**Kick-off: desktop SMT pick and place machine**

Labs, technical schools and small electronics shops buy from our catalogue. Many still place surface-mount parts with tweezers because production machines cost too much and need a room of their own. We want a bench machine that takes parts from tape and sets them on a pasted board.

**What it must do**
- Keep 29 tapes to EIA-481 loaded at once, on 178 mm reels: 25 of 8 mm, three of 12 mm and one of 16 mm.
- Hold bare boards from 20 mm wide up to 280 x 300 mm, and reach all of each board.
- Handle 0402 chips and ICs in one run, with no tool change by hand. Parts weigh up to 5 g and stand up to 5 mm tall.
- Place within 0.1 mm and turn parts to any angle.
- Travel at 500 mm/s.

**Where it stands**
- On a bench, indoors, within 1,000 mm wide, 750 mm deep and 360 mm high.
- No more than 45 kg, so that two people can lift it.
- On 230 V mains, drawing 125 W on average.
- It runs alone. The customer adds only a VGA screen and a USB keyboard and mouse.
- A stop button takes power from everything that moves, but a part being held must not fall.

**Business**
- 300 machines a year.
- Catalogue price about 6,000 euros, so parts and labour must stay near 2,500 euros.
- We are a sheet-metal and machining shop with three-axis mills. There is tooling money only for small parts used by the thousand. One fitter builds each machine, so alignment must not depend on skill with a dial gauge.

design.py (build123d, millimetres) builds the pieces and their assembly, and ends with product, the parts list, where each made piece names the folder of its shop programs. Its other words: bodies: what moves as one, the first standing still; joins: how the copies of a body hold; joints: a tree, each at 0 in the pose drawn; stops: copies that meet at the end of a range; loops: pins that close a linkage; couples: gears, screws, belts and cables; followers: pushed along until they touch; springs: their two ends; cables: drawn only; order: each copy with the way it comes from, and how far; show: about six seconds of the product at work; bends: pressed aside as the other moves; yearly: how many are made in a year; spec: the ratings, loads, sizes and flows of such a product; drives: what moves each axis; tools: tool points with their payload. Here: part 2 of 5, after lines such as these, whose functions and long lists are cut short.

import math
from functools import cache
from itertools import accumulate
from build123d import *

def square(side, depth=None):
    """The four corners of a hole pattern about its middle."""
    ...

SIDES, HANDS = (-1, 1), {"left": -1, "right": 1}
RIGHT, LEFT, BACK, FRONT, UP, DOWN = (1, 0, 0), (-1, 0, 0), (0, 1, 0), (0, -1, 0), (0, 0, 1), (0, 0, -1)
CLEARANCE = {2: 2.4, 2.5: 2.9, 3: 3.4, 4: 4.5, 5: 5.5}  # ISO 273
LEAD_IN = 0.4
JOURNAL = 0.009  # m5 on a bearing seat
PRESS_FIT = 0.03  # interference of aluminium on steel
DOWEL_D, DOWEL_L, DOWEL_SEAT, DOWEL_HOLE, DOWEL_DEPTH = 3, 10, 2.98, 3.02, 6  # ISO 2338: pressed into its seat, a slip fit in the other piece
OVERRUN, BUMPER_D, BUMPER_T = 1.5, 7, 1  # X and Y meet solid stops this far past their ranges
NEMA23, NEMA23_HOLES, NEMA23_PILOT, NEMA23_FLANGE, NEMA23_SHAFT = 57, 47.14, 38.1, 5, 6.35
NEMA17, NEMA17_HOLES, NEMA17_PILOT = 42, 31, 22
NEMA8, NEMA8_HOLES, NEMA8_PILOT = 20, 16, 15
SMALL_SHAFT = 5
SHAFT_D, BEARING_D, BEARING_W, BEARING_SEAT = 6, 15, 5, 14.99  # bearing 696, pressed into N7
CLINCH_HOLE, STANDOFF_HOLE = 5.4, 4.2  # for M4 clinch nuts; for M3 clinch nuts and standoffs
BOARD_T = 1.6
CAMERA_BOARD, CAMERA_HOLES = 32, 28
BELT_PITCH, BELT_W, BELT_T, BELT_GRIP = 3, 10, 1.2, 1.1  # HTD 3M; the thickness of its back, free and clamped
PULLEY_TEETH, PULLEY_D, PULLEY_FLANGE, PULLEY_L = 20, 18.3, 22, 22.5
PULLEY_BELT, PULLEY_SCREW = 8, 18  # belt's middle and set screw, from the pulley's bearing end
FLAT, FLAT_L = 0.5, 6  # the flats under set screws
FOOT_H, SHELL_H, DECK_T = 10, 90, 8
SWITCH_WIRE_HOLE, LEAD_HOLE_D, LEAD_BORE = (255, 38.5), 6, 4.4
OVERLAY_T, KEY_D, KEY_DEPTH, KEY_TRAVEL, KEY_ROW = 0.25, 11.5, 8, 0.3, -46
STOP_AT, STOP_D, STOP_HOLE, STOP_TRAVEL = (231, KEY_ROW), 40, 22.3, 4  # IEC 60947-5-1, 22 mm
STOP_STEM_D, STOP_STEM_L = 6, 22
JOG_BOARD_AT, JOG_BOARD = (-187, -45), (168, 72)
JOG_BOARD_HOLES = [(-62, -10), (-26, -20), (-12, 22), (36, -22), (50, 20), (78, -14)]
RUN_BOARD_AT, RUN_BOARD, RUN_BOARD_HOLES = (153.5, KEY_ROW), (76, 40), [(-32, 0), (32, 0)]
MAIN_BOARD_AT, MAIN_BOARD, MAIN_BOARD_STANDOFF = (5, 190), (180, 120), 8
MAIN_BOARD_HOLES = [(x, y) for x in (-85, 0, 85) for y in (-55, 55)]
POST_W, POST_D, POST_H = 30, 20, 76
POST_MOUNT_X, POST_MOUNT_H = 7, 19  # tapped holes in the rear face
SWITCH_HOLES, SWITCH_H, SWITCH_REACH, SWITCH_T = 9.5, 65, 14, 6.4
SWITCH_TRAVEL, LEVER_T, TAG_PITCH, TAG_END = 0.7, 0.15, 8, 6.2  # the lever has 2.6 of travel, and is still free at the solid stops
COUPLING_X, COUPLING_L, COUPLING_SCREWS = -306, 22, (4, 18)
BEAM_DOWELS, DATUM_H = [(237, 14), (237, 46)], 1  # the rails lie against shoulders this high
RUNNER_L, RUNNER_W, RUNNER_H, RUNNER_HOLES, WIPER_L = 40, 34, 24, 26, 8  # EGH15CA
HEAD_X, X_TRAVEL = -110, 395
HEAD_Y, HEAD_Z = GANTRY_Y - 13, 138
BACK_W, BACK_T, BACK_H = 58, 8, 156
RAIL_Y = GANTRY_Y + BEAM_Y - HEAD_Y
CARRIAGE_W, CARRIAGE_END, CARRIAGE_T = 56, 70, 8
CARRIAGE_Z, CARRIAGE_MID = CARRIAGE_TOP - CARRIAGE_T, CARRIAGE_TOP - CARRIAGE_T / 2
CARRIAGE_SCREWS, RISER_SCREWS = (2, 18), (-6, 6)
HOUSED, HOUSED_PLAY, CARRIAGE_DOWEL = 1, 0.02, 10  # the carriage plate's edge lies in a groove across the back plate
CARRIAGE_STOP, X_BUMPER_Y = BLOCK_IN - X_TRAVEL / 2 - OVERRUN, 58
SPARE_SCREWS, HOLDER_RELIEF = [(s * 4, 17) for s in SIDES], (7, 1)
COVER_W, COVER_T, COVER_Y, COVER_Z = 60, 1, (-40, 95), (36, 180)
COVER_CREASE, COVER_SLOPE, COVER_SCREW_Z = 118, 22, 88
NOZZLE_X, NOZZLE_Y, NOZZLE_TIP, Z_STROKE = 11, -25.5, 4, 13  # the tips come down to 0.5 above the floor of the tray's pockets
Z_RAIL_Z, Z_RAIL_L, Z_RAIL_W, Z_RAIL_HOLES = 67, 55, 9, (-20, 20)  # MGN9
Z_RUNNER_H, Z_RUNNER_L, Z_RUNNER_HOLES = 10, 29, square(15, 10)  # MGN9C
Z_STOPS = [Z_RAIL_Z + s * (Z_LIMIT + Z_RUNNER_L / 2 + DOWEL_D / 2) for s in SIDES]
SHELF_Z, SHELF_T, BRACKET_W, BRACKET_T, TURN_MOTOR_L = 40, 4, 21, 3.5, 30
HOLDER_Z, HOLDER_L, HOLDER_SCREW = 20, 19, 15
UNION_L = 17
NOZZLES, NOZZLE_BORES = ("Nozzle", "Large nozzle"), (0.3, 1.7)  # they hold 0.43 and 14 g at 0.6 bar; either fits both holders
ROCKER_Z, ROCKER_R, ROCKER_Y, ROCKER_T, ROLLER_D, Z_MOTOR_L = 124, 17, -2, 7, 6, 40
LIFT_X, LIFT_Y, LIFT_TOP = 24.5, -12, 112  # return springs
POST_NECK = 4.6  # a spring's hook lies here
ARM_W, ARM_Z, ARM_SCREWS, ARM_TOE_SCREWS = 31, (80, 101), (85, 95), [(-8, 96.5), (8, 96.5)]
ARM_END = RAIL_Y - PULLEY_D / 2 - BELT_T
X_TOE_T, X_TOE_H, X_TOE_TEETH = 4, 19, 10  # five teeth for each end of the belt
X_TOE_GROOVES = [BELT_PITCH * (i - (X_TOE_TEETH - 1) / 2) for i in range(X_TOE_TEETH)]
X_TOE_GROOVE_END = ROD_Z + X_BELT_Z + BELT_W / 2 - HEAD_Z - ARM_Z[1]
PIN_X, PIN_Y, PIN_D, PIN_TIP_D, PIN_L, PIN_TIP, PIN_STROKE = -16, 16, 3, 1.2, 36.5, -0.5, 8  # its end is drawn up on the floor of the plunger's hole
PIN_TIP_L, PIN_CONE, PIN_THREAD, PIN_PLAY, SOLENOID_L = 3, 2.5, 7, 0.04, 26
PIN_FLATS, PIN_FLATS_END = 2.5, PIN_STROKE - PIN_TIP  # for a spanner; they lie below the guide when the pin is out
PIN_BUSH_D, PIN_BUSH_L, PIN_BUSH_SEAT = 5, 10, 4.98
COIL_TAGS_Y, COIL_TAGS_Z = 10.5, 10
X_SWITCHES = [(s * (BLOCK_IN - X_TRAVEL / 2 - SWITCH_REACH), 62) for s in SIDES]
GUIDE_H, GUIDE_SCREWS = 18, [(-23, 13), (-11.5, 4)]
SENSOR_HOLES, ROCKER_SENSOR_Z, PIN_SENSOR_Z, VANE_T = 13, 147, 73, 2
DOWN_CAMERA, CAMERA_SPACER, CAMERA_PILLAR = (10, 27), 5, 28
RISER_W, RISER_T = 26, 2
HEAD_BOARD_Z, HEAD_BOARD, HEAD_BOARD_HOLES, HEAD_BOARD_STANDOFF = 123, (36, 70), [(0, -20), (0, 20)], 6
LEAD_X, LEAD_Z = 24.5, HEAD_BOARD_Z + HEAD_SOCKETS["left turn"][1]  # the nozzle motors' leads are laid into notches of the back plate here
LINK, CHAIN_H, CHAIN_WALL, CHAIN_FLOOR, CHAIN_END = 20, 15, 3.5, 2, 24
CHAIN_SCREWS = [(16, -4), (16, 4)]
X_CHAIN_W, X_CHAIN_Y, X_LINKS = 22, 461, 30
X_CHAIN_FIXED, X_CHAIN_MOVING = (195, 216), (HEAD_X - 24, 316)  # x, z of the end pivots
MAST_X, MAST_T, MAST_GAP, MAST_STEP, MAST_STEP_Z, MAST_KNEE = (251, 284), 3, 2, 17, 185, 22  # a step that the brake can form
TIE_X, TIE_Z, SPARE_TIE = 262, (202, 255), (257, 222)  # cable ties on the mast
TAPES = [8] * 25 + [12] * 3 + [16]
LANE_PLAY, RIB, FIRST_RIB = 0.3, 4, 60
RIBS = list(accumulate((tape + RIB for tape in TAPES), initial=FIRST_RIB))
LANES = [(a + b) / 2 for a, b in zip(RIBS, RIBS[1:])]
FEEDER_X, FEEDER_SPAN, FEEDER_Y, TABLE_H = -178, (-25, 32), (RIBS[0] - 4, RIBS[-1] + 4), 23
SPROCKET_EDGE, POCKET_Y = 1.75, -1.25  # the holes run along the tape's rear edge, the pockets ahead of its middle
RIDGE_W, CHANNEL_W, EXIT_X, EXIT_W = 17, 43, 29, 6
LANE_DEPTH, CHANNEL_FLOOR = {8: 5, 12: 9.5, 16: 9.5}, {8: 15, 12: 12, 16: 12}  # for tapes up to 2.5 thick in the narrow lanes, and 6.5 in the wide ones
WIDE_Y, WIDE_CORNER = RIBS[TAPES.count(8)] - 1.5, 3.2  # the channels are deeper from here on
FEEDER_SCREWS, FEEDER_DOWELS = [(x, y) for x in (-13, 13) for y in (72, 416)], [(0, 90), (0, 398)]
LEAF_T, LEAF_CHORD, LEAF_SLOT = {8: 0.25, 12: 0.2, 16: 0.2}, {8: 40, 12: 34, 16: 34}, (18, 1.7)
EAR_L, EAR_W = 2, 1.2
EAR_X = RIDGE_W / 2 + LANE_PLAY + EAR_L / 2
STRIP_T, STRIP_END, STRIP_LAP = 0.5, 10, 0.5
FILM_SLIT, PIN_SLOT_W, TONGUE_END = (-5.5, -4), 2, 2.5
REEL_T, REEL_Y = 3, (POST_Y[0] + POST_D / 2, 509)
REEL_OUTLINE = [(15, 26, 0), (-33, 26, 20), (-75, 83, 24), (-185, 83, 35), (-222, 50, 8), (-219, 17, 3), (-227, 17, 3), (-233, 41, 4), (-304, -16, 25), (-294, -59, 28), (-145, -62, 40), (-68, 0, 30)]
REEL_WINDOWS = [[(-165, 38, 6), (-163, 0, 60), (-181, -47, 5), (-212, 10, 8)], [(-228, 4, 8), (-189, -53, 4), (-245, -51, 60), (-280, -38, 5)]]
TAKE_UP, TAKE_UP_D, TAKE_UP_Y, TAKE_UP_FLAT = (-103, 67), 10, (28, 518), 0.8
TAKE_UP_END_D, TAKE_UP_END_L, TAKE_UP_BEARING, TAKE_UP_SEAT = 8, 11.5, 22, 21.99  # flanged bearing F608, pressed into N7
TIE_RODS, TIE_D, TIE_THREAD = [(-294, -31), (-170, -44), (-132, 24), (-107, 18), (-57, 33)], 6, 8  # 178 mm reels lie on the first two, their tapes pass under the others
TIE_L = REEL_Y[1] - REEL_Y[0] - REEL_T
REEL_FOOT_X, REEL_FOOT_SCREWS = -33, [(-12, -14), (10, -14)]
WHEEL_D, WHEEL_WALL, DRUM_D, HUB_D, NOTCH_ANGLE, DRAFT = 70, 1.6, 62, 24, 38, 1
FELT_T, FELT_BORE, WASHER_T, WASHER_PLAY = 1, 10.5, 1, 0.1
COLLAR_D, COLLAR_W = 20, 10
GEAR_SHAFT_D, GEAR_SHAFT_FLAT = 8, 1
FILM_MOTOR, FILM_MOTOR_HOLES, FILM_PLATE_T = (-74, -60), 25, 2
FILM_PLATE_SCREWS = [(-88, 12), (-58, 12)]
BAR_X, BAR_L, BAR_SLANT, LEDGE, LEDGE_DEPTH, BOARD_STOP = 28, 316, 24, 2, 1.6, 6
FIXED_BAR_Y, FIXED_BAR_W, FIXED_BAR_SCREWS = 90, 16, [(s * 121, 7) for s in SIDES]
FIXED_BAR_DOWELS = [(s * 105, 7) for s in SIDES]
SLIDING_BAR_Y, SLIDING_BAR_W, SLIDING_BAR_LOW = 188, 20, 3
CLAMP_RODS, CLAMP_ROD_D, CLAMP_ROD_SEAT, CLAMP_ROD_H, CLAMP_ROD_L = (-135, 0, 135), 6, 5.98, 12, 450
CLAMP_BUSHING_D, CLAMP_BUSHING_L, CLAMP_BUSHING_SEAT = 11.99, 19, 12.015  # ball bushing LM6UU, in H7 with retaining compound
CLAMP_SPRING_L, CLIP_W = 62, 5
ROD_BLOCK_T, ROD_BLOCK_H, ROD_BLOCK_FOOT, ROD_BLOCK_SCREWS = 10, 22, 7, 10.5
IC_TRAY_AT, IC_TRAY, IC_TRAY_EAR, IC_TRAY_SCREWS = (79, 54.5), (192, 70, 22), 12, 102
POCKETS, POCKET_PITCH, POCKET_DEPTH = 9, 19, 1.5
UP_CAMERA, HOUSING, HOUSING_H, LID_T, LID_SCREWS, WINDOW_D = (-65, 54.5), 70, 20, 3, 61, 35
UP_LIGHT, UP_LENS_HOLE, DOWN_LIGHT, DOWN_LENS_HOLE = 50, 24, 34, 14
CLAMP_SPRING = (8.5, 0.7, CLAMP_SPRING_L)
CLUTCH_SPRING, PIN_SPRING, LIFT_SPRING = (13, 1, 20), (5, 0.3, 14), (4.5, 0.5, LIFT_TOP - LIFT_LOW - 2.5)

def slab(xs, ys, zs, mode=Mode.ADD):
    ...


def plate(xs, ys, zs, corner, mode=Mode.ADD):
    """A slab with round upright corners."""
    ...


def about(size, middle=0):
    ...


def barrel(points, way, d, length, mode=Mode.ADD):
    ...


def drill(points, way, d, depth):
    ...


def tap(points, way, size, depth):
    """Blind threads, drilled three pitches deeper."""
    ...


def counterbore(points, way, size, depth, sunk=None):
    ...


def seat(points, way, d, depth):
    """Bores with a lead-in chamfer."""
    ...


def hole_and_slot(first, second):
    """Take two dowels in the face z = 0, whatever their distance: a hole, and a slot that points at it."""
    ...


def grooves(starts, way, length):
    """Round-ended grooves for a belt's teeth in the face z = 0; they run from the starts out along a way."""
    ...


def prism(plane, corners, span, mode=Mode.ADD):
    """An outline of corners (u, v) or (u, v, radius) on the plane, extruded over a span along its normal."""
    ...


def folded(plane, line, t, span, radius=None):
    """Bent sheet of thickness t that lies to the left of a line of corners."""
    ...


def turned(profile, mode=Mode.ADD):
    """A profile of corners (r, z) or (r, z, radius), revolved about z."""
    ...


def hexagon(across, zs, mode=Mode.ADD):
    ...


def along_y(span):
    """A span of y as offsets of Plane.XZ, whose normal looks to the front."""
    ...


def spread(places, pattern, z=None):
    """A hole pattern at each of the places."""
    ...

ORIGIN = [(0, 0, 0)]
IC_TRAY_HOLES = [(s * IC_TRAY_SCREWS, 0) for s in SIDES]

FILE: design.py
# ================================================================ head
def make_back_plate():
    half = BACK_W / 2
    with BuildPart() as body:
        side = [(half - 3, 0), (half, 3), (half, BACK_H - 8), (half - 8, BACK_H)]
        prism(Plane.XZ, side + [(-x, z) for x, z in reversed(side)], along_y((0, BACK_T)))
        slab(about(2 * NOZZLE_X - Z_RAIL_W), (-DATUM_H, 0), about(24, Z_RAIL_Z))  # both rails lie against this land
        slab(about(BACK_W), (BACK_T - HOUSED, BACK_T), about(CARRIAGE_T + HOUSED_PLAY, CARRIAGE_MID), Mode.SUBTRACT)
        drill([(CARRIAGE_DOWEL, 0, CARRIAGE_MID)], BACK, DOWEL_HOLE, BACK_T)
        seat([(0, BACK_T, ROCKER_Z)], FRONT, NEMA17_PILOT + 0.1, BACK_T)
        sunk = [*spread([(0, ROCKER_Z)], square(NEMA17_HOLES)), *[(x, CARRIAGE_MID) for x in CARRIAGE_SCREWS], *[(0, z) for z in ARM_SCREWS], *GUIDE_SCREWS]
        counterbore([(x, 0, z) for x, z in sunk], BACK, 3, BACK_T)
        drill([(x, 0, z) for x, z in SPARE_SCREWS], BACK, 3, BACK_T)
        for s in SIDES:
            drill([(s * NOZZLE_X, 0, Z_RAIL_Z + z) for z in Z_RAIL_HOLES], BACK, 3, BACK_T)
            drill([(s * NOZZLE_X, 0, z) for z in Z_STOPS], BACK, DOWEL_SEAT, BACK_T)
            drill([(s * NOZZLE_X, 0, HOLDER_Z)], BACK, *HOLDER_RELIEF)
            drill([(s * LIFT_X, 0, LIFT_TOP)], BACK, 3, BACK_T)
            drill([(s * LEAD_X, 0, LEAD_Z)], BACK, LEAD_HOLE_D, BACK_T)
            slab((s * LEAD_X, s * half), (0, BACK_T), about(LEAD_HOLE_D, LEAD_Z), Mode.SUBTRACT)
            drill([(s * SENSOR_HOLES / 2, 0, ROCKER_SENSOR_Z), (PIN_X + s * SENSOR_HOLES / 2, 0, PIN_SENSOR_Z)], BACK, 2, BACK_T)
            tap([(s * half, BACK_T / 2, COVER_SCREW_Z)], (-s, 0, 0), 3, 6)
    return body.part


def make_carriage_plate():
    """Wider than the cover behind its notch, where it meets the end blocks."""
    edge = BACK_T - HOUSED
    side = [(CARRIAGE_W / 2, edge), (CARRIAGE_W / 2, 22, 6), (CARRIAGE_STOP, 28), (CARRIAGE_STOP, CARRIAGE_END)]
    with BuildPart() as body:
        prism(Plane.XY, side + [(-corner[0], *corner[1:]) for corner in reversed(side)], (0, CARRIAGE_T))
        plate(about(15, PIN_X), (0, PIN_Y + 7.5), (0, CARRIAGE_T), 6, Mode.SUBTRACT)  # room for the solenoid
        counterbore(spread([(0, RAIL_Y)], square(RUNNER_HOLES), 0), UP, 4, CARRIAGE_T)
        tap([(x, edge, CARRIAGE_T / 2) for x in CARRIAGE_SCREWS], BACK, 3, 9.5)
        drill([(CARRIAGE_DOWEL, edge, CARRIAGE_T / 2)], BACK, DOWEL_SEAT, DOWEL_DEPTH)
        tap([(x, CARRIAGE_END, CARRIAGE_T / 2) for x in RISER_SCREWS], FRONT, 3, 7)
        drill(spread([DOWN_CAMERA], square(CAMERA_HOLES), 0), UP, 2, CARRIAGE_T)
        drill(spread(X_SWITCHES, [(0, s * SWITCH_HOLES / 2) for s in SIDES], 0), UP, 2, CARRIAGE_T)
    return body.part


def make_belt_arm():
    with BuildPart() as arm:
        slab(about(ARM_W), (BACK_T, ARM_END), ARM_Z)
        slab(about(ARM_W), (ARM_END, ARM_END + BELT_GRIP), (ARM_Z[1] - 2, ARM_Z[1]))
        tap([(0, BACK_T, z) for z in ARM_SCREWS], BACK, 3, 8.5)
        tap([(x, ARM_END, z) for x, z in ARM_TOE_SCREWS], FRONT, 3, 6.5)
    return arm.part


def make_x_belt_toe():
    """Holds both ends of the X belt by their teeth."""
    with BuildPart() as toe:
        slab(about(ARM_W), (-X_TOE_H, 0), (-X_TOE_T, 0))
        grooves([(x, X_TOE_GROOVE_END) for x in X_TOE_GROOVES], FRONT, X_TOE_H)
        drill([(x, z - ARM_Z[1], 0) for x, z in ARM_TOE_SCREWS], DOWN, CLEARANCE[3], X_TOE_T)
    return toe.part


def make_rocker():
    """About the Z motor's shaft, from its rear face; the vane tells the level position."""
    with BuildPart() as rocker:
        with BuildSketch() as outline:
            SlotCenterToCenter(2 * ROCKER_R, 8)
            Circle(7.5)
            fillet([v for v in outline.vertices() if abs(v.X) < 10], 3.5)
        extrude(amount=ROCKER_T)
        prism(Plane.XY, [(-6, 4), (6, 4), (2, 10, 3.5), (2, 18), (-2, 18), (-2, 10, 3.5)], (ROCKER_T - VANE_T, ROCKER_T))
        seat(ORIGIN, UP, SMALL_SHAFT, ROCKER_T)
        drill([(s * ROCKER_R, 0, 0) for s in SIDES], UP, 3, ROCKER_T)
        drill([(0, 0, ROCKER_T / 2)], FRONT, 3, 8)
    return rocker.part


def make_nozzle_bracket():
    """About the nozzle's axis, from the shelf's underside; a roller bears on the top edge."""
    back = -Z_RUNNER_H - NOZZLE_Y
    with BuildPart() as bracket:
        top = ROCKER_Z - ROLLER_D / 2 - SHELF_Z
        prism(Plane.YZ, [(-10.5, 0), (back, 0), (back, top), (back - BRACKET_T, top), (back - BRACKET_T, SHELF_T), (-10.5, SHELF_T)], about(BRACKET_W))
        drill(ORIGIN, UP, NEMA8_PILOT + 0.1, SHELF_T)
        drill([(x, y, 0) for x, y in square(NEMA8_HOLES)], UP, CLEARANCE[2], SHELF_T)
        drill([(x, back, Z_RAIL_Z - SHELF_Z + z) for x, z in Z_RUNNER_HOLES], FRONT, CLEARANCE[3], BRACKET_T)
        for s in SIDES:
            tap([(s * BRACKET_W / 2, LIFT_Y - NOZZLE_Y, SHELF_T / 2)], (-s, 0, 0), 2, 4.5)
    return bracket.part


def make_pin_guide():
    with BuildPart() as guide:
        slab((-11, 8), (BACK_T - PIN_Y, 6.5), (0, GUIDE_H))
        seat(ORIGIN, UP, PIN_BUSH_SEAT, GUIDE_H)
        tap([(0, 0, GUIDE_H)], DOWN, 8, 7)
        tap([(x - PIN_X, BACK_T - PIN_Y, z) for x, z in GUIDE_SCREWS], BACK, 3, 6.5)
    return guide.part


def make_drag_pin():
    r, tip = PIN_D / 2, PIN_TIP_D / 2  # the tip enters the 1.5 mm sprocket holes of EIA-481 tape
    shank, neck = r - PIN_PLAY / 2, PIN_L - PIN_THREAD - 1
    with BuildPart() as pin:
        turned([(0, 0), (tip - 0.3, 0), (tip, 0.6), (tip, PIN_TIP_L), (shank, PIN_TIP_L + PIN_CONE), (shank, neck), (r, neck), (r, PIN_L - LEAD_IN), (r - LEAD_IN, PIN_L), (0, PIN_L)])
        for s in SIDES:
            slab(about(PIN_D), (s * PIN_FLATS / 2, s * PIN_D), (0, PIN_FLATS_END), Mode.SUBTRACT)
    return pin.part


def make_chain_riser():
    """Rises behind the beam from the carriage plate, and carries the head board and the X chain's end."""
    top, chain = X_CHAIN_MOVING[1] - CHAIN_H / 2 - HEAD_Z, X_CHAIN_Y - HEAD_Y
    with BuildPart() as riser:
        folded(Plane.YZ, [(chain + X_CHAIN_W / 2, top), (CARRIAGE_END, top), (CARRIAGE_END, CARRIAGE_Z - 1)], RISER_T, about(RISER_W))
        drill([(x, CARRIAGE_END, CARRIAGE_MID) for x in RISER_SCREWS], BACK, CLEARANCE[3], RISER_T)
        drill([(x, CARRIAGE_END, HEAD_BOARD_Z + z) for x, z in HEAD_BOARD_HOLES], BACK, STANDOFF_HOLE, RISER_T)
        drill([(X_CHAIN_MOVING[0] - HEAD_X + u, chain + v, top) for u, v in CHAIN_SCREWS], DOWN, STANDOFF_HOLE, RISER_T)
    return riser.part


COVER_ARCH = COVER_Z[1] - COVER_W / 2
COVER_LEAN = math.tan(math.radians(COVER_SLOPE))
COVER_NOTCH = [(21.5, COVER_Z[0]), (21.5, 82), (30, 82), (30, 97), (57, 97), (57, 81), (COVER_Y[1], 81)]  # clears beam and belt


def make_cover_wrap():
    half, front = COVER_W / 2, COVER_Y[0] + COVER_T
    with BuildPart() as form:
        with BuildSketch(Plane.XZ.offset(-COVER_Y[1])), Locations((0, COVER_ARCH)):
            Circle(half)
            Rectangle(COVER_W, COVER_ARCH - COVER_Z[0], align=(Align.CENTER, Align.MAX))
        extrude(amount=COVER_Y[1] - front)
        over = COVER_Z[1] + 1
        prism(Plane.YZ, [(front, COVER_CREASE), (front + (over - COVER_CREASE) * COVER_LEAN, over), (front, over)], about(COVER_W), Mode.SUBTRACT)
    with BuildPart() as wrap:
        thicken(form.faces().filter_by(GeomType.CYLINDER) + form.faces().filter_by(Axis.X), -COVER_T)
        prism(Plane.YZ, [*COVER_NOTCH, (COVER_Y[1], COVER_Z[0])], about(COVER_W), Mode.SUBTRACT)
        drill([(-half, BACK_T / 2, COVER_SCREW_Z)], RIGHT, CLEARANCE[3], COVER_W)
    return wrap.part


def make_cover_face():
    half, inner, slope = COVER_W / 2, COVER_Y[0] + COVER_T, math.radians(COVER_SLOPE)
    brow = Plane((0, inner, COVER_CREASE), x_dir=RIGHT, z_dir=(0, -math.cos(slope), math.sin(slope)))
    over = COVER_Z[1] + 1
    with BuildPart() as face:
        folded(Plane.YZ, [(inner, COVER_Z[0]), (inner, COVER_CREASE), (inner + (over - COVER_CREASE) * COVER_LEAN, over)], COVER_T, about(COVER_W))
        with BuildSketch(brow):
            with Locations((0, (COVER_ARCH - COVER_CREASE) / math.cos(slope))):
                Rectangle(COVER_W + 2, COVER_W, align=(Align.CENTER, Align.MIN))
                Ellipse(half, half / math.cos(slope), mode=Mode.SUBTRACT)
        extrude(amount=2 * COVER_T, both=True, mode=Mode.SUBTRACT)
    return face.part


# ================================================================ feeder and reel bracket
def make_feeder_block():
    with BuildPart() as block:
        slab(FEEDER_SPAN, FEEDER_Y, (0, TABLE_H))
        for s, end in zip(SIDES, (FEEDER_SPAN[0], EXIT_X - EXIT_W / 2)):  # the lane springs stand in these channels
            channel = (s * RIDGE_W / 2, s * CHANNEL_W / 2)
            slab((channel[0], end), FEEDER_Y, (TABLE_H - LANE_DEPTH[8], TABLE_H), Mode.SUBTRACT)
            slab(channel, FEEDER_Y, (CHANNEL_FLOOR[8], TABLE_H), Mode.SUBTRACT)
            plate(channel, (WIDE_Y, FEEDER_Y[1] + 2 * WIDE_CORNER), (CHANNEL_FLOOR[16], TABLE_H), WIDE_CORNER, Mode.SUBTRACT)
        for y, tape in zip(LANES, TAPES):
            slab(FEEDER_SPAN, about(tape + LANE_PLAY, y), (TABLE_H - LANE_DEPTH[tape], TABLE_H), Mode.SUBTRACT)
        tap([(x, y, TABLE_H) for x in (0, EXIT_X) for y in RIBS], DOWN, 2.5, 7)
        tap([(x, y, 0) for x, y in FEEDER_SCREWS], UP, 4, 7.7)
        hole_and_slot(*FEEDER_DOWELS)
    return block.part


def sprocket_row(tape):
    """From the lane's middle."""
    return tape / 2 - SPROCKET_EDGE


def leaf_arc(tape):
    """Rise, inner radius and angle of a lane spring in its empty lane."""
    rise, half = TABLE_H - CHANNEL_FLOOR[tape] - LEAF_T[tape], LEAF_CHORD[tape] / 2
    radius = (half**2 + rise**2) / (2 * rise)
    return rise, radius, 2 * math.degrees(math.asin(half / radius))


def lane_spring(tape):
    """An arch that presses the tape up against the peel strip with 3 N or more, and so brakes it; its feet stand on z = 0."""
    (rise, radius, angle), width = leaf_arc(tape), tape - LANE_PLAY
    with BuildPart() as leaf:
        with BuildSketch(Plane.XZ):
            with Locations((0, rise - radius)):
                Circle(radius + LEAF_T[tape])
                Circle(radius, mode=Mode.SUBTRACT)
                Polygon((0, 0), *[(s * 2 * radius * math.tan(math.radians(angle / 2)), 2 * radius) for s in (1, -1)], align=None, mode=Mode.INTERSECT)
        extrude(amount=tape, both=True)
        with BuildSketch():
            Rectangle(CHANNEL_W, width)
            with Locations(*[(s * EAR_X, -width / 2) for s in SIDES]):  # two ears straddle the rib, so that both feet are free to spread
                Rectangle(EAR_L, 2 * EAR_W)
            with Locations((0, sprocket_row(tape))):  # room for the drag pin's tip
                SlotOverall(*LEAF_SLOT, mode=Mode.SUBTRACT)
        extrude(amount=TABLE_H, mode=Mode.INTERSECT)
    return leaf.part


def make_lane_spring_8():
    return lane_spring(8)


def make_lane_spring_12():
    return lane_spring(12)


def make_lane_spring_16():
    return lane_spring(16)


def make_peel_strip():
    """In each lane the film turns back in a slit, a tongue covers the open pockets, and the part is picked in the notch beyond it."""
    left, past = -RIDGE_W / 2, STRIP_END + 2
    with BuildPart() as strip:
        plate((left, STRIP_END), FEEDER_Y, (0, STRIP_T), 1)
        with BuildSketch():
            for y, tape in zip(LANES, TAPES):
                row, front = y + sprocket_row(tape), y - tape / 2 + STRIP_LAP
                with Locations((sum(FILM_SLIT) / 2, y)):  # wider than the lane
                    SlotCenterToCenter(tape, FILM_SLIT[1] - FILM_SLIT[0], rotation=90)
                with Locations((FILM_SLIT[0], row)):  # the drag pin works in this slot, and the film is threaded through it
                    Rectangle(past - FILM_SLIT[0], PIN_SLOT_W, align=(Align.MIN, Align.CENTER))
                with Locations((TONGUE_END, front)):
                    RectangleRounded(past - TONGUE_END, row - front + PIN_SLOT_W / 2, 0.5, align=Align.MIN)
            with Locations(*[(0, y) for y in RIBS]):
                Circle(CLEARANCE[2.5] / 2)
        extrude(amount=STRIP_T, mode=Mode.SUBTRACT)
    return strip.part


def reel_plate(neck):
    through = along_y((0, REEL_T))
    prism(Plane.XZ, REEL_OUTLINE + neck, through)
    for window in REEL_WINDOWS:
        prism(Plane.XZ, window, through, Mode.SUBTRACT)
    drill([(TAKE_UP[0], 0, TAKE_UP[1])], BACK, TAKE_UP_SEAT, REEL_T)
    drill([(x, 0, z) for x, z in TIE_RODS], BACK, CLEARANCE[3], REEL_T)


def make_front_reel_plate():
    with BuildPart() as body:
        reel_plate([(POST_W / 2, 0)])  # the neck stands on the deck, which takes the reels' moment
        drill([(s * POST_MOUNT_X, 0, POST_MOUNT_H) for s in SIDES], BACK, CLEARANCE[4], REEL_T)
    return body.part


def make_rear_reel_plate():
    left, right, root = REEL_FOOT_X, POST_W / 2, 3 * REEL_T
    with BuildPart() as body:
        reel_plate([(left - 4, 0), (left - 4, root), (right, root)])
        folded(Plane.YZ, [(-24, 0), (REEL_T, 0), (REEL_T, root)], REEL_T, (left, right))
        drill([(x, y, 0) for x, y in REEL_FOOT_SCREWS], UP, CLEARANCE[5], REEL_T)
        drill([(x, 0, z) for x, z in FILM_PLATE_SCREWS], BACK, 3, REEL_T)
    return body.part


def make_film_motor_plate():
    """About the take-up motor's shaft; its slots tension the belt."""
    with BuildPart() as body:
        plate(about(54), (-24, 82), (0, FILM_PLATE_T), 3)
        drill(ORIGIN, UP, 14.5, FILM_PLATE_T)
        drill([(x, y, 0) for x, y in square(FILM_MOTOR_HOLES)], UP, CLEARANCE[3], FILM_PLATE_T)
        with BuildSketch():
            with Locations(*[(x - FILM_MOTOR[0], z - FILM_MOTOR[1]) for x, z in FILM_PLATE_SCREWS]):
                SlotCenterToCenter(3, CLEARANCE[3], rotation=90)
        extrude(amount=FILM_PLATE_T, mode=Mode.SUBTRACT)
    return body.part


def make_tie_rod():
    with BuildPart() as rod:
        barrel(ORIGIN, UP, TIE_D, TIE_L)
        chamfer(rod.edges().filter_by(GeomType.CIRCLE), LEAD_IN)
        tap(ORIGIN, UP, 3, TIE_THREAD)
        tap([(0, 0, TIE_L)], DOWN, 3, TIE_THREAD)
    return rod.part


def make_take_up_shaft():
    """Bright bar h9, on which washers, collars and pulley slide; the bearings sit against its shoulders."""
    length = TAKE_UP_Y[1] - TAKE_UP_Y[0]
    with BuildPart() as shaft:
        barrel(ORIGIN, RIGHT, TAKE_UP_END_D + JOURNAL, length)
        barrel([(TAKE_UP_END_L, 0, 0)], RIGHT, TAKE_UP_D, length - 2 * TAKE_UP_END_L)
        rims = shaft.edges().filter_by(GeomType.CIRCLE)
        chamfer([rim for rim in rims if rim.radius == TAKE_UP_D / 2 or abs(rim.arc_center.X - length / 2) > length / 2 - 1], LEAD_IN)
        slab((0, length), about(TAKE_UP_D), (TAKE_UP_D / 2 - TAKE_UP_FLAT, TAKE_UP_D), Mode.SUBTRACT)  # keys the drive washers
    return shaft.part


def wheel_width(tape):
    return tape + RIB - WASHER_T - FELT_T


def take_up_wheel(tape):
    """A flange, a drum as wide as the tape with a round notch for the film's end, and a hub that rubs on a felt ring."""
    lean, width = math.tan(math.radians(DRAFT)), wheel_width(tape)
    bore, notch, rise = TAKE_UP_D / 2 + 0.15, DRUM_D / 2 - 1.5, (width - WHEEL_WALL) * lean
    with BuildPart() as wheel:
        turned([(bore, 0), (WHEEL_D / 2, 0), (WHEEL_D / 2, WHEEL_WALL), (bore, WHEEL_WALL)])
        for outer in (DRUM_D / 2, HUB_D / 2, bore + WHEEL_WALL):
            turned([(outer - WHEEL_WALL, WHEEL_WALL), (outer, WHEEL_WALL), (outer - rise, width), (outer - WHEEL_WALL + rise, width)])
        fillet(wheel.edges().filter_by(GeomType.CIRCLE).group_by(Axis.Z)[1].sort_by(SortBy.RADIUS)[1:-1], WHEEL_WALL / 2)
        with Locations((notch, 0, WHEEL_WALL)):
            Cone(4, 4 + width * lean, width, align=(Align.CENTER, Align.CENTER, Align.MIN), mode=Mode.SUBTRACT)
        prism(Plane.XY, [(notch - 4, -0.6), (WHEEL_D / 2 + 1, -1.5), (WHEEL_D / 2 + 1, 1.5), (notch - 4, 0.6)], (0, WHEEL_WALL), Mode.SUBTRACT)
    return wheel.part


def make_take_up_wheel():
    return take_up_wheel(8)


def milled_wheel(tape):
    """The wheel of a wide lane: solid, with straight walls, as too few are used for a mould."""
    width, notch = wheel_width(tape), DRUM_D / 2 - 1.5
    with BuildPart() as wheel:
        barrel(ORIGIN, UP, WHEEL_D, WHEEL_WALL)
        barrel(ORIGIN, UP, DRUM_D, width)
        drill(ORIGIN, UP, TAKE_UP_D + 0.3, width)
        drill([(notch, 0, WHEEL_WALL)], UP, 8, width)
        with BuildSketch(), Locations((WHEEL_D / 2, 0)):  # the film's end enters the notch through this slit
            SlotCenterToCenter(2 * (WHEEL_D / 2 - notch + 2), 1.5)
        extrude(amount=WHEEL_WALL, mode=Mode.SUBTRACT)
    return wheel.part


def make_take_up_wheel_12():
    return milled_wheel(12)


def make_take_up_wheel_16():
    return milled_wheel(16)


def make_drive_washer():
    """Turns with the shaft's flat, and drives the wheels on both sides by friction."""
    with BuildPart() as washer:
        with BuildSketch():
            Circle(HUB_D / 2)
            Circle((TAKE_UP_D + WASHER_PLAY) / 2, mode=Mode.SUBTRACT)
            with Locations((0, (TAKE_UP_D + WASHER_PLAY) / 2)):
                Rectangle(TAKE_UP_D, 2 * TAKE_UP_FLAT)
        extrude(amount=WASHER_T)
    return washer.part


def make_felt_ring():  # a facing between a wheel's hub and the next drive washer
    return sleeve(HUB_D, FELT_BORE, FELT_T)


def sleeve(outer, bore, length):
    with BuildPart() as body:
        barrel(ORIGIN, UP, outer, length)
        drill(ORIGIN, UP, bore, length)
    return body.part


def coil(outer, wire, length):
    return sleeve(outer, outer - 2 * wire, length)


def make_clutch_spring():
    return coil(*CLUTCH_SPRING)


def make_clamp_spring():
    return coil(*CLAMP_SPRING)


def make_pin_spring():
    return coil(*PIN_SPRING)


def make_lift_spring():
    return coil(*LIFT_SPRING)


# ================================================================ board clamp, tray and up camera
def clamp_bar(width, low):
    half, land = BAR_L / 2, TABLE_H - 3
    foot = half - BAR_SLANT * (land - low) / land
    prism(Plane.XZ, [(-foot, low), (foot, low), (half, land), (half, TABLE_H), (-half, TABLE_H), (-half, land)], along_y((0, width)))


def make_fixed_bar():
    stop = BOARD_STOP - BAR_L / 2
    with BuildPart() as bar:
        clamp_bar(FIXED_BAR_W, 0)
        slab((stop, BAR_L / 2), (FIXED_BAR_W - LEDGE, FIXED_BAR_W), (TABLE_H - LEDGE_DEPTH, TABLE_H), Mode.SUBTRACT)
        drill([(stop + 1, FIXED_BAR_W - LEDGE + 0.5, TABLE_H)], DOWN, 4, LEDGE_DEPTH)  # clears the board's corner
        seat([(x, FIXED_BAR_W, CLAMP_ROD_H) for x in CLAMP_RODS], FRONT, CLAMP_ROD_SEAT, FIXED_BAR_W)
        counterbore([(x, y, TABLE_H) for x, y in FIXED_BAR_SCREWS], DOWN, 5, TABLE_H, 5.5)
        hole_and_slot(*FIXED_BAR_DOWELS)
    return bar.part


def make_sliding_bar():
    with BuildPart() as bar:
        clamp_bar(SLIDING_BAR_W, SLIDING_BAR_LOW)
        slab(about(BAR_L), (0, LEDGE), (TABLE_H - LEDGE_DEPTH, TABLE_H), Mode.SUBTRACT)
        bores = [(x, 0, CLAMP_ROD_H) for x in CLAMP_RODS]
        seat(bores, BACK, CLAMP_BUSHING_SEAT, CLAMP_BUSHING_L)
        drill(bores, BACK, CLAMP_ROD_D + 0.6, SLIDING_BAR_W)
    return bar.part


def make_rod_block():
    with BuildPart() as block:
        slab(about(30), about(ROD_BLOCK_T), (0, ROD_BLOCK_FOOT))
        slab(about(12), about(ROD_BLOCK_T), (0, ROD_BLOCK_H))
        seat([(0, -ROD_BLOCK_T / 2, CLAMP_ROD_H)], BACK, CLAMP_ROD_D, ROD_BLOCK_T)
        counterbore([(s * ROD_BLOCK_SCREWS, 0, ROD_BLOCK_FOOT) for s in SIDES], DOWN, 3, ROD_BLOCK_FOOT)
        drill([(0, 0, ROD_BLOCK_H)], DOWN, 3, ROD_BLOCK_H - CLAMP_ROD_H)
    return block.part

def make_ic_tray():
    length, width, height = IC_TRAY
    with BuildPart() as tray:
        slab(about(length), about(width), (0, height))
        plate(about(length + 2 * IC_TRAY_EAR), about(width), (0, IC_TRAY_EAR), 3)
        with BuildSketch(Plane.XY.offset(height)):
            with Locations(((POCKETS * POCKET_PITCH + 1.5 - length) / 2, 0)), GridLocations(POCKET_PITCH, width / 2 + 6.5, POCKETS, 2):
                RectangleRounded(POCKET_PITCH - 1.5, width / 2 + 5, 1.6)
        extrude(amount=-POCKET_DEPTH, mode=Mode.SUBTRACT)
        plate((length / 2 - 18, length / 2 - 3), about(width - 10), (height - 10, height), 4.5, Mode.SUBTRACT)  # takes rejected parts
        counterbore([(x, y, IC_TRAY_EAR) for x, y in IC_TRAY_HOLES], DOWN, 4, IC_TRAY_EAR, 4)
    return tray.part


def make_camera_housing():
    with BuildPart() as housing:
        plate(about(HOUSING), about(HOUSING), (0, HOUSING_H), 3)
        plate(about(UP_LIGHT + 5), about(UP_LIGHT + 5), (0, HOUSING_H), 6.5, Mode.SUBTRACT)
        drill([(x, y, 0) for x, y in square(LID_SCREWS)], UP, CLEARANCE[2.5], HOUSING_H)
    return housing.part


def make_camera_lid():
    with BuildPart() as lid:
        plate(about(HOUSING), about(HOUSING), (0, LID_T), 3)
        drill(ORIGIN, UP, WINDOW_D, LID_T)
        drill([(x, y, 0) for x, y in square(LID_SCREWS)], UP, CLEARANCE[2.5], LID_T)
    return lid.part


# ================================================================ circuit boards
def circuit_board(size, holes, hole_d=3.2, window=0):
    with BuildPart() as board:
        plate(about(size[0]), about(size[1]), (0, BOARD_T), 2)
        drill([(x, y, 0) for x, y in holes], UP, hole_d, BOARD_T)
        if window:
            drill(ORIGIN, UP, window, BOARD_T)
    return board.part


def make_main_board():
    return circuit_board(MAIN_BOARD, MAIN_BOARD_HOLES)


def make_jog_board():
    return circuit_board(JOG_BOARD, JOG_BOARD_HOLES)


def make_run_board():
    return circuit_board(RUN_BOARD, RUN_BOARD_HOLES)


def make_head_board():
    return circuit_board(HEAD_BOARD, HEAD_BOARD_HOLES)


def make_up_light():
    return circuit_board((UP_LIGHT, UP_LIGHT), square(CAMERA_HOLES), 2.2, UP_LENS_HOLE)


def make_down_light():
    return circuit_board((DOWN_LIGHT, DOWN_LIGHT), square(CAMERA_HOLES), 2.2, DOWN_LENS_HOLE)


# ================================================================ bought: fasteners
@cache
def make_screw(kind, size, length):
    """Cap (ISO 4762), button (ISO 7380), pan (ISO 7045) or set screw (ISO 4026)."""
    r, tip = size / 2, 0.12 * size
    shank = [(r, 0), (r, tip - length), (r - tip, -length), (0, -length)]
    with BuildPart() as screw:
        if kind == "Set":
            turned([(0, 0), *shank])
            hexagon(size / 2, (-size / 2, 0), Mode.SUBTRACT)
        elif kind == "Cap":
            head, key = {2: (1.9, 1.5), 3: (2.75, 2.5), 4: (3.5, 3), 5: (4.25, 4)}[size]
            turned([(0, size), (head - size / 12, size), (head, 0.9 * size), (head, 0), *shank])
            hexagon(key, (0.45 * size, size), Mode.SUBTRACT)
        elif kind == "Button":
            head, high, key = {2.5: (2.35, 1.4, 1.5), 3: (2.85, 1.65, 2)}[size]
            turned([(0, high), (0.6 * head, high, head / 2), (head, 0.25 * high), (head, 0), *shank])
            hexagon(key, (0.3 * high, high), Mode.SUBTRACT)
        else:
            head, high = {2: (2, 1.6), 2.5: (2.5, 2.1), 3: (2.8, 2.4), 4: (4, 3.1)}[size]
            turned([(0, high), (head, high, 0.55 * high), (head, 0), *shank])
            for a, b in ((head, size / 5), (size / 5, head)):
                slab(about(a), about(b), (0.45 * high, high), Mode.SUBTRACT)
    return screw.part


def make_dowel(length):
    with BuildPart() as dowel:  # ISO 2338
        barrel(ORIGIN, UP, DOWEL_D, length)
        chamfer(dowel.edges().filter_by(GeomType.CIRCLE), DOWEL_D / 10)
    return dowel.part


def make_bumper():
    with BuildPart() as bumper:
        turned([(0, 0), (BUMPER_D / 2, 0), (BUMPER_D / 2, BUMPER_T, BUMPER_T / 2), (0, BUMPER_T)])
    return bumper.part


def make_nut():
    with BuildPart() as nut:  # ISO 10511 M3
        hexagon(5.5, (0, 2.4))
        turned([(0, 2.4), (2.6, 2.4), (2.6, 4, 0.4), (0, 4)])
        drill(ORIGIN, UP, 3, 4)
    return nut.part


def make_toothed_washer():
    with BuildPart() as washer:  # DIN 6797 A4.3
        with BuildSketch():
            Circle(4)
            Circle(2.15, mode=Mode.SUBTRACT)
            with PolarLocations(4, 8):
                Rectangle(2, 1.2, mode=Mode.SUBTRACT)
        extrude(amount=0.5)
    return washer.part


def make_clinch_nut(size, hole, d, height):
    with BuildPart() as nut:
        turned([(size / 2, -0.9), (hole / 2, -0.9), (hole / 2, 0), (d / 2, 0), (d / 2, height), (size / 2, height)])
    return nut.part


def make_pillar(length, stud):
    """Brass M2 standoff with a stud below z = 0."""
    with BuildPart() as pillar:
        hexagon(3, (0, length))
        barrel(ORIGIN, DOWN, 2, stud)
        drill([(0, 0, length)], DOWN, 2, 4)
    return pillar.part


def make_spring_post(size, stud, neck):
    """Its shoulder draws up on z = 0."""
    r, (low, high) = size / 2, about(POST_NECK, neck)
    with BuildPart() as anchor:
        turned([(0, -stud), (r, -stud), (r, 0), (r + 0.8, 0), (r + 0.8, low), (r, low), (r, high), (r + 0.8, high), (r + 0.8, high + 1.2), (0, high + 1.2)])
        slab(about(2 * size), about(0.5), (high + 0.5, high + 1.2), Mode.SUBTRACT)
    return anchor.part


def make_foot():
    with BuildPart() as foot:
        turned([(2.2, 0), (11, 0), (9.5, -FOOT_H, 2), (4.5, -FOOT_H), (4.5, -5), (2.2, -5)])
    return foot.part


def make_cable_bushing(d, wall, t=1.5):
    """Its flange lies on z = 0, and its barb catches behind the wall."""
    r = d / 2
    with BuildPart() as bushing:
        turned([(r - t, t), (r + t, t, t / 2), (r + t, 0), (r, 0), (r, -wall), (r + 0.4, -wall), (r - t / 3, -wall - 2 * t), (r - t, -wall - 2 * t)])
        with PolarLocations(r, 4):
            Box(4 * t, 1, wall + 2 * t, align=(Align.CENTER, Align.CENTER, Align.MAX), mode=Mode.SUBTRACT)
    return bushing.part


def make_mast_grommet():
    with BuildPart() as grommet:
        barrel(ORIGIN, DOWN, LEAD_HOLE_D, MAST_T)
        barrel([(0, 0, 1), (0, 0, -MAST_T)], DOWN, LEAD_HOLE_D + 2.5, 1)
        drill([(0, 0, 1)], DOWN, LEAD_BORE, MAST_T + 2)
    return grommet.part


def make_cable_tie():
    """Through its hole in the mast's rear face, and round the harness and the mast's edge."""
    reach = MAST_X[1] - TIE_X
    with BuildPart() as tie:
        plate((-0.5, reach + 1.3), (-MAST_T - 1, 12.5), about(2.5), 1.3)
        slab((reach + 1, reach + 4.5), (2, 6.5), about(4.5))
        plate((0.5, reach + 0.3), (-MAST_T, 11.5), about(2.5), 0.3, Mode.SUBTRACT)
    return tie.part


def make_ground_shaft(d, length):
    with BuildPart() as shaft:
        barrel(ORIGIN, UP, d, length)
        chamfer(shaft.edges().filter_by(GeomType.CIRCLE), LEAD_IN)
    return shaft.part


def make_collar():
    with BuildPart() as collar:  # DIN 705 A10
        barrel(ORIGIN, UP, COLLAR_D, COLLAR_W)
        chamfer(collar.edges().filter_by(GeomType.CIRCLE), LEAD_IN)
        drill(ORIGIN, UP, TAKE_UP_D, COLLAR_W)
        drill([(0, 0, COLLAR_W / 2)], BACK, 5, COLLAR_D / 2)
    return collar.part


def make_rod_clip():
    with BuildPart() as clip:
        barrel(ORIGIN, UP, CLAMP_ROD_D + 2.4, CLIP_W)
        for s in SIDES:
            prism(Plane.XY, [(s * 1.5, 3), (s * 4.5, 7.5), (s * 5.2, 7), (s * 2.4, 2.6)], (1, CLIP_W - 1))
        drill(ORIGIN, UP, CLAMP_ROD_D, CLIP_W)
    return clip.part


# ================================================================ bought: drives and guides
def motor_case(side, length, corner, pilot, shaft):
    """A stepper's stator behind its face at z = 0, with the room for its rotor."""
    half = side / 2
    prism(Plane.XY, [(i * a, j * b) for i, j, flip in ((1, 1, 0), (-1, 1, 1), (-1, -1, 0), (1, -1, 1)) for a, b in [(half, half - corner), (half - corner, half)][:: 1 - 2 * flip]], (-length, 0))
    barrel(ORIGIN, UP, pilot, 1.5)
    drill([(0, 0, 1.5)], DOWN, shaft + 0.06, length - 2)
    drill([(0, 0, -5)], DOWN, side / 2 + 0.2, length - 10)


def make_rotor(side, length, shaft, reach, tail=0, bore=0):
    with BuildPart() as rotor:
        barrel([(0, 0, reach)], DOWN, shaft, reach + length + (tail or -4))
        barrel([(0, 0, -5.03)], DOWN, side / 2, length - 10.06)
        slab((shaft / 2 - FLAT, shaft), about(shaft), (4, reach - 1.4 * bool(bore)), Mode.SUBTRACT)  # a hollow shaft's end stays round, and seals
        if bore:
            drill([(0, 0, reach)], DOWN, bore, reach + length + tail)
    return rotor.part


def make_nema23(length, encoder=0):
    with BuildPart() as motor:
        motor_case(NEMA23, length, 2, NEMA23_PILOT, NEMA23_SHAFT)
        if encoder:
            plate(about(NEMA23 - 2), about(NEMA23 - 2), (-length - encoder, -length), 8)
        for x, y in square(NEMA23):
            plate(about(20, x), about(20, y), (-length - encoder, -NEMA23_FLANGE), 4, Mode.SUBTRACT)
        for z in (-10, 12 - length):  # seams of the end bells
            with BuildSketch(Plane.XY.offset(z)):
                Rectangle(NEMA23 + 1, NEMA23 + 1)
                Rectangle(NEMA23 - 0.8, NEMA23 - 0.8, mode=Mode.SUBTRACT)
            extrude(amount=0.5, mode=Mode.SUBTRACT)
        drill([(x, y, 0) for x, y in square(NEMA23_HOLES)], DOWN, CLEARANCE[4], NEMA23_FLANGE)
    return motor.part


def make_nema17():
    with BuildPart() as motor:
        motor_case(NEMA17, Z_MOTOR_L, 4, NEMA17_PILOT, SMALL_SHAFT)
        drill([(x, y, 0) for x, y in square(NEMA17_HOLES)], DOWN, 3, 4.5)
    return motor.part


def make_nema8():
    with BuildPart() as motor:
        motor_case(NEMA8, TURN_MOTOR_L, 1, NEMA8_PILOT, SMALL_SHAFT)
        barrel([(0, 0, -TURN_MOTOR_L)], DOWN, 8, 4)
        drill(ORIGIN, DOWN, SMALL_SHAFT + 0.06, TURN_MOTOR_L + 4)
        drill([(x, y, 0) for x, y in square(NEMA8_HOLES)], DOWN, 2, 3)
    return motor.part


def make_rotary_union():
    with BuildPart() as union:
        turned([(2.53, 0), (5.5, 0), (5.5, 11), (4, 11), (4, UNION_L), (1.25, UNION_L), (1.25, 8.5), (2.53, 8.5)])
        drill(ORIGIN, UP, 8 - PRESS_FIT, 4)
    return union.part


def make_film_motor():
    with BuildPart() as motor:
        turned([(0, 3), (7, 3), (7, 0), (21, 0), (21, -30), (18, -30), (18, -68, 2), (0, -68)])
        drill([(0, 0, 3)], DOWN, GEAR_SHAFT_D + 0.06, 23)
        drill([(0, 0, -7)], DOWN, 20.2, 8)
        drill([(x, y, 0) for x, y in square(FILM_MOTOR_HOLES)], DOWN, 3, 6)
    return motor.part


def make_film_motor_shaft():
    with BuildPart() as shaft:
        barrel([(0, 0, -19)], UP, GEAR_SHAFT_D, 49)
        barrel([(0, 0, -7.03)], DOWN, 20, 7.94)
        slab((GEAR_SHAFT_D / 2 - GEAR_SHAFT_FLAT, GEAR_SHAFT_D), about(GEAR_SHAFT_D), (8, 30), Mode.SUBTRACT)
    return shaft.part


def make_pulley(teeth, d, flange, bore):
    low, high = about(BELT_W + 2, PULLEY_BELT)
    with BuildPart() as pulley:
        with BuildSketch(Plane.XY.offset(low)):
            Circle(d / 2)
            with PolarLocations(d / 2, teeth):
                Rectangle(2.4, 1.6, mode=Mode.SUBTRACT)  # grooves
        extrude(amount=high - low)
        barrel(ORIGIN, UP, bore + 2.5, 0.5)
        barrel([(0, 0, 0.5), (0, 0, high)], UP, flange, low - 0.5)
        barrel([(0, 0, high)], UP, PULLEY_FLANGE, PULLEY_L - high)
        drill(ORIGIN, UP, bore, PULLEY_L)
        drill([(0, 0, PULLEY_SCREW)], RIGHT, 4, PULLEY_FLANGE / 2)
    return pulley.part


def make_belt(centres, near=PULLEY_D, far=PULLEY_D):
    lean = math.asin((near - far) / 2 / centres)
    with BuildPart() as belt:  # its back, without the teeth; the X and Y belts are open, and their ends lie in the toes
        with BuildSketch():
            for more, mode in ((BELT_T, Mode.ADD), (0, Mode.SUBTRACT)):
                a, b = near / 2 + more, far / 2 + more
                ends = [(x + r * math.sin(lean), s * r * math.cos(lean)) for x, r, s in ((0, a, 1), (0, a, -1), (centres, b, -1), (centres, b, 1))]
                with BuildLine():
                    ThreePointArc(ends[0], (-a, 0), ends[1])
                    Line(ends[1], ends[2])
                    ThreePointArc(ends[2], (centres + b, 0), ends[3])
                    Line(ends[3], ends[0])
                make_face(mode=mode)
        extrude(amount=BELT_W / 2, both=True)
    return belt.part


def make_coupling():
    with BuildPart() as coupling:
        middle = COUPLING_L / 2 + 0.5
        turned([(NEMA23_SHAFT / 2, 0), (9.5, 0), (9.5, 8), (8.5, 8), (8.5, 14), (9.5, 14), (9.5, COUPLING_L), (SHAFT_D / 2, COUPLING_L), (SHAFT_D / 2, middle), (NEMA23_SHAFT / 2, middle)])
        drill([(0, 0, z) for z in COUPLING_SCREWS], RIGHT, 4, 9.5)
    return coupling.part


def make_flanged_ring():
    with BuildPart() as ring:
        turned([(6.3, -1.5), (12.5, -1.5), (12.5, 0), (TAKE_UP_BEARING / 2, 0), (TAKE_UP_BEARING / 2, 5.5), (6.3, 5.5), (6.3, 3.03), (7.05, 3.03), (7.05, 0.97), (6.3, 0.97)])
    return ring.part


def make_flanged_inner_ring():
    with BuildPart() as ring:
        turned([(TAKE_UP_END_D / 2, -1.5), (6.25, -1.5), (6.25, 1), (7, 1), (7, 3), (6.25, 3), (6.25, 5.5), (TAKE_UP_END_D / 2, 5.5)])
    return ring.part


def rail_section(width, height, play=0):
    """A profile rail with a ball groove in each flank."""
    half, groove = width / 2 + play, 0.65 * height
    side = [(half, 0), (half, groove - 1.2 + play), (half - 1, groove), (half, groove + 1.2 - play), (half, height + play)]
    return side + [(-u, v) for u, v in reversed(side)]


def make_rail(width, height, length, holes, sunk):
    with BuildPart() as rail:
        prism(Plane.YZ, rail_section(width, height), about(length))
        drill([(x, 0, height) for x in holes], DOWN, 3.5, height)
        drill([(x, 0, height) for x in holes], DOWN, 6, sunk)
    return rail.part


def make_runner(rail, length, width, heights, holes=(), size=0, depth=0):
    with BuildPart() as runner:
        slab(about(length), about(width), heights)
        prism(Plane.YZ, rail_section(*rail, 0.03), about(length), Mode.SUBTRACT)
        if holes:
            drill([(x, y, heights[1]) for x, y in holes], DOWN, size, depth)
    return runner.part


def make_follower_stud():
    with BuildPart() as stud:
        turned([(0, -6), (1.5, -6), (1.5, 0), (2.4, 0), (2.4, 0.67), (1.97, 0.67), (1.97, 4.73), (2.4, 4.73), (2.4, 5.5), (0, 5.5)])
        hexagon(1.5, (4, 5.5), Mode.SUBTRACT)
    return stud.part


def make_solenoid():
    with BuildPart() as solenoid:
        turned([(1.7, -5), (4, -5), (4, 0), (6.5, 0), (6.5, SOLENOID_L), (1.53, SOLENOID_L), (1.53, 24), (3.53, 24), (3.53, 12 - PIN_STROKE), (1.7, 12 - PIN_STROKE)])
    return solenoid.part


def make_coil_tags():
    """The bobbin's insulated lead-out, on the solenoid's case."""
    with BuildPart() as tags:
        slab(about(5), (0, COIL_TAGS_Y), about(4, COIL_TAGS_Z))
        drill(ORIGIN, UP, 13, SOLENOID_L)
    return tags.part


def make_plunger():
    cap = SOLENOID_L + PIN_SPRING[2]
    with BuildPart() as plunger:
        turned([(1.5, 12), (3.5, 12), (3.5, 24), (1.5, 24), (1.5, cap + 5), (1.2, cap + 5), (1.2, cap + 10), (0, cap + 10), (0, 18), (1.5, 18)])
    return plunger.part


def make_nozzle_holder():
    with BuildPart() as holder:
        turned([(3.03, 0), (5, 0), (5, HOLDER_L), (SMALL_SHAFT / 2, HOLDER_L), (SMALL_SHAFT / 2, HOLDER_L - 7), (1.25, HOLDER_L - 7), (1.25, 8), (3.03, 8), (3.03, 6.5), (3.4, 5), (3.03, 5)])
        drill([(0, 0, HOLDER_SCREW)], RIGHT, 3, 5)
    return holder.part


def nozzle(bore, tip):
    """Juki 500 pattern, from its tip, whose outside is a row of corners."""
    with BuildPart() as body:
        turned([(bore / 2, 0), *tip, (2.2, 8), (2.2, 10), (3, 10), (3, 21), (3.35, 21), (3, 22.4), (3, 24), (1, 24), (1, 7), (bore / 2, 3)])
    return body.part


def make_nozzle():
    return nozzle(NOZZLE_BORES[0], [(0.35, 0), (0.45, 2), (1.6, 6), (1.6, 8)])


def make_large_nozzle():
    return nozzle(NOZZLE_BORES[1], [(1.75, 0), (1.75, 8)])


def make_nozzle_collar():
    with BuildPart() as collar:
        turned([(3, 10), (4.5, 10), (5, 13), (8, 13.5), (8, HOLDER_Z - NOZZLE_TIP), (3, HOLDER_Z - NOZZLE_TIP)])
    return collar.part


# ================================================================ bought: drag chains
def cheeks(width, outer, pivot, reach, recess=None):
    """A link's two outer or inner cheeks, round at the pivot and running to reach; z is the outside of the bend."""
    r, skin, play = CHAIN_H / 2, CHAIN_WALL / 2, 0.1
    face = width / 2 - (0 if outer else skin)
    for s in SIDES:
        ys = (s * face, s * (face - skin))
        with BuildSketch(Plane.XZ.offset(-max(ys))) as cheek:
            slack = math.copysign(3.5, reach - pivot) * (recess is not None)
            corners = [(pivot, -r), (reach - slack, -r), (reach, r), (pivot, r)]
            Polygon(*corners[:: 1 if reach > pivot else -1], align=None)
            with Locations((pivot, 0)):
                Circle(r)
            if recess is not None:
                with Locations((recess, 0)):
                    Circle(r + 2 * play, mode=Mode.SUBTRACT)
        extrude(cheek.sketch, skin, dir=FRONT)
        if outer:
            drill([(pivot, min(ys), 0)], BACK, 7 + play, skin)
        else:
            barrel([(pivot, s * face, 0)], (0, s, 0), 7, skin)


def make_chain_link(width):
    inside, r = about(width - 2 * CHAIN_WALL), CHAIN_H / 2
    with BuildPart() as link:
        cheeks(width, True, 0, LINK - 1.5, LINK)
        cheeks(width, False, LINK, 1.5, 0)
        slab((5.6, 17.5), inside, (r - CHAIN_FLOOR, r))
        slab((5.6, 16), inside, (-r, CHAIN_FLOOR - r))
    return link.part


def make_chain_end(width, moving, side, sole=0):
    """An end bracket, from its pivot; its floor lies on the outside (1) or inside (-1) of the bend."""
    way, r = (1 if moving else -1), CHAIN_H / 2
    with BuildPart() as end:
        cheeks(width, moving, 0, way * CHAIN_END)
        prism(Plane.XZ, [(way * 6, -side * r), (way * CHAIN_END, -side * r), (way * CHAIN_END, side * 2)], about(width), Mode.SUBTRACT)
        slab((way * 9, way * CHAIN_END), about(width), (side * (r - CHAIN_FLOOR), side * (r + sole)))
        drill([(way * u, v, side * (r + sole)) for u, v in CHAIN_SCREWS], (0, 0, -side), CLEARANCE[3], CHAIN_FLOOR + sole)
    return end.part


# ================================================================ bought: electrics and air
def make_limit_switch():
    """Holes along y, lever toward +x."""
    with BuildPart() as switch:
        slab((-2.9, 7.3), about(19.8), (0, SWITCH_T))
        for y in (-TAG_PITCH, 0, TAG_PITCH):
            slab((-TAG_END, -2.9), about(0.5, y), about(2.8, SWITCH_T / 2))
        drill([(0, s * SWITCH_HOLES / 2, 0) for s in SIDES], UP, CLEARANCE[2], SWITCH_T)
    return switch.part


def make_limit_lever():
    curl = SWITCH_REACH + SWITCH_TRAVEL - 2.4
    leaf = [(7.3, -9), (7.3, -7), (curl, 3)]
    with BuildPart() as lever:
        with BuildSketch(Plane.XY.offset(SWITCH_T / 2)):
            Polygon(*[(x + LEVER_T, y) for x, y in leaf], *leaf[::-1], align=None)
            with Locations((curl, 5)):
                Circle(2.4)
                Circle(2.4 - LEVER_T, mode=Mode.SUBTRACT)
        extrude(amount=1.8, both=True)
    return lever.part


def make_fork_sensor():
    """Mounted on z = 0; its fork opens toward -y."""
    with BuildPart() as sensor:
        plate(about(SENSOR_HOLES + 5), about(5), (0, 2), 2)
        slab(about(6), (-9, 2.5), (0, 13))
        slab(about(6), (-9, -3), about(3.6, 8), Mode.SUBTRACT)
        drill([(s * SENSOR_HOLES / 2, 0, 0) for s in SIDES], UP, CLEARANCE[2], 2)
    return sensor.part


def make_camera():
    with BuildPart() as camera:
        plate(about(CAMERA_BOARD), about(CAMERA_BOARD), (0, BOARD_T), 1.5)
        slab(about(16), about(16), (BOARD_T, 6))
        turned([(0, 6), (7, 6), (7, 14), (6, 14), (6, 18), (7, 18), (7, 22), (4, 22), (3, 21), (0, 21)])  # M12 lens in its holder
        drill([(x, y, 0) for x, y in square(CAMERA_HOLES)], UP, 2.2, BOARD_T)
    return camera.part


def make_window():
    with BuildPart() as window:
        barrel(ORIGIN, DOWN, WINDOW_D + 11, 1)
    return window.part


def make_key_switch():
    with BuildPart() as switch:
        slab(about(12), about(12), (0, 3.8))
        turned([(0, 1 - KEY_TRAVEL), (4.05, 1 - KEY_TRAVEL), (4.05, 2), (3.05, 2), (3.05, 3.8), (0, 3.8)], Mode.SUBTRACT)
    return switch.part


def make_key():
    with BuildPart() as key:
        turned([(0, 1), (4, 1), (4, 2), (3, 2), (3, 5), (KEY_D / 2, 5), (KEY_D / 2, KEY_DEPTH + 2.5, 1), (0, KEY_DEPTH + 2.5)])
    return key.part


def make_lamp():
    with BuildPart() as lamp:
        turned([(0, 0), (1.9, 0), (1.9, 1), (1.5, 1), (1.5, 5.16, 1.45), (0, 5.16)])
    return lamp.part


def make_stop_body():
    with BuildPart() as body:
        turned([(0, -14), (11, -14), (11, 0), (15, 0), (15, 5), (13, 8), (6.05, 8), (6.05, 4), (8.05, 4), (8.05, 2 - STOP_TRAVEL), (0, 2 - STOP_TRAVEL)])
        drill(ORIGIN, DOWN, STOP_STEM_D + 0.1, 14)
    return body.part


def make_stop_mushroom():
    r = STOP_D / 2
    with BuildPart() as mushroom:
        turned([(0, 2), (8, 2), (8, 4), (6, 4), (6, 12.5), (r, 12.5, 1), (r, 21.5, 3), (10, 24), (9.5, 23.4), (0, 23.4)])
        barrel([(0, 0, 2)], DOWN, STOP_STEM_D, STOP_STEM_L + 2)
    return mushroom.part


def make_stop_contacts():
    with BuildPart() as contacts:
        barrel(ORIGIN, DOWN, 30, 14)
        plate(about(30), about(22), (-40, -14), 2)
        drill(ORIGIN, DOWN, 22, 13)
        drill(ORIGIN, DOWN, STOP_STEM_D + 0.1, STOP_STEM_L + STOP_TRAVEL)  # the stem parts the contacts in here
    return contacts.part
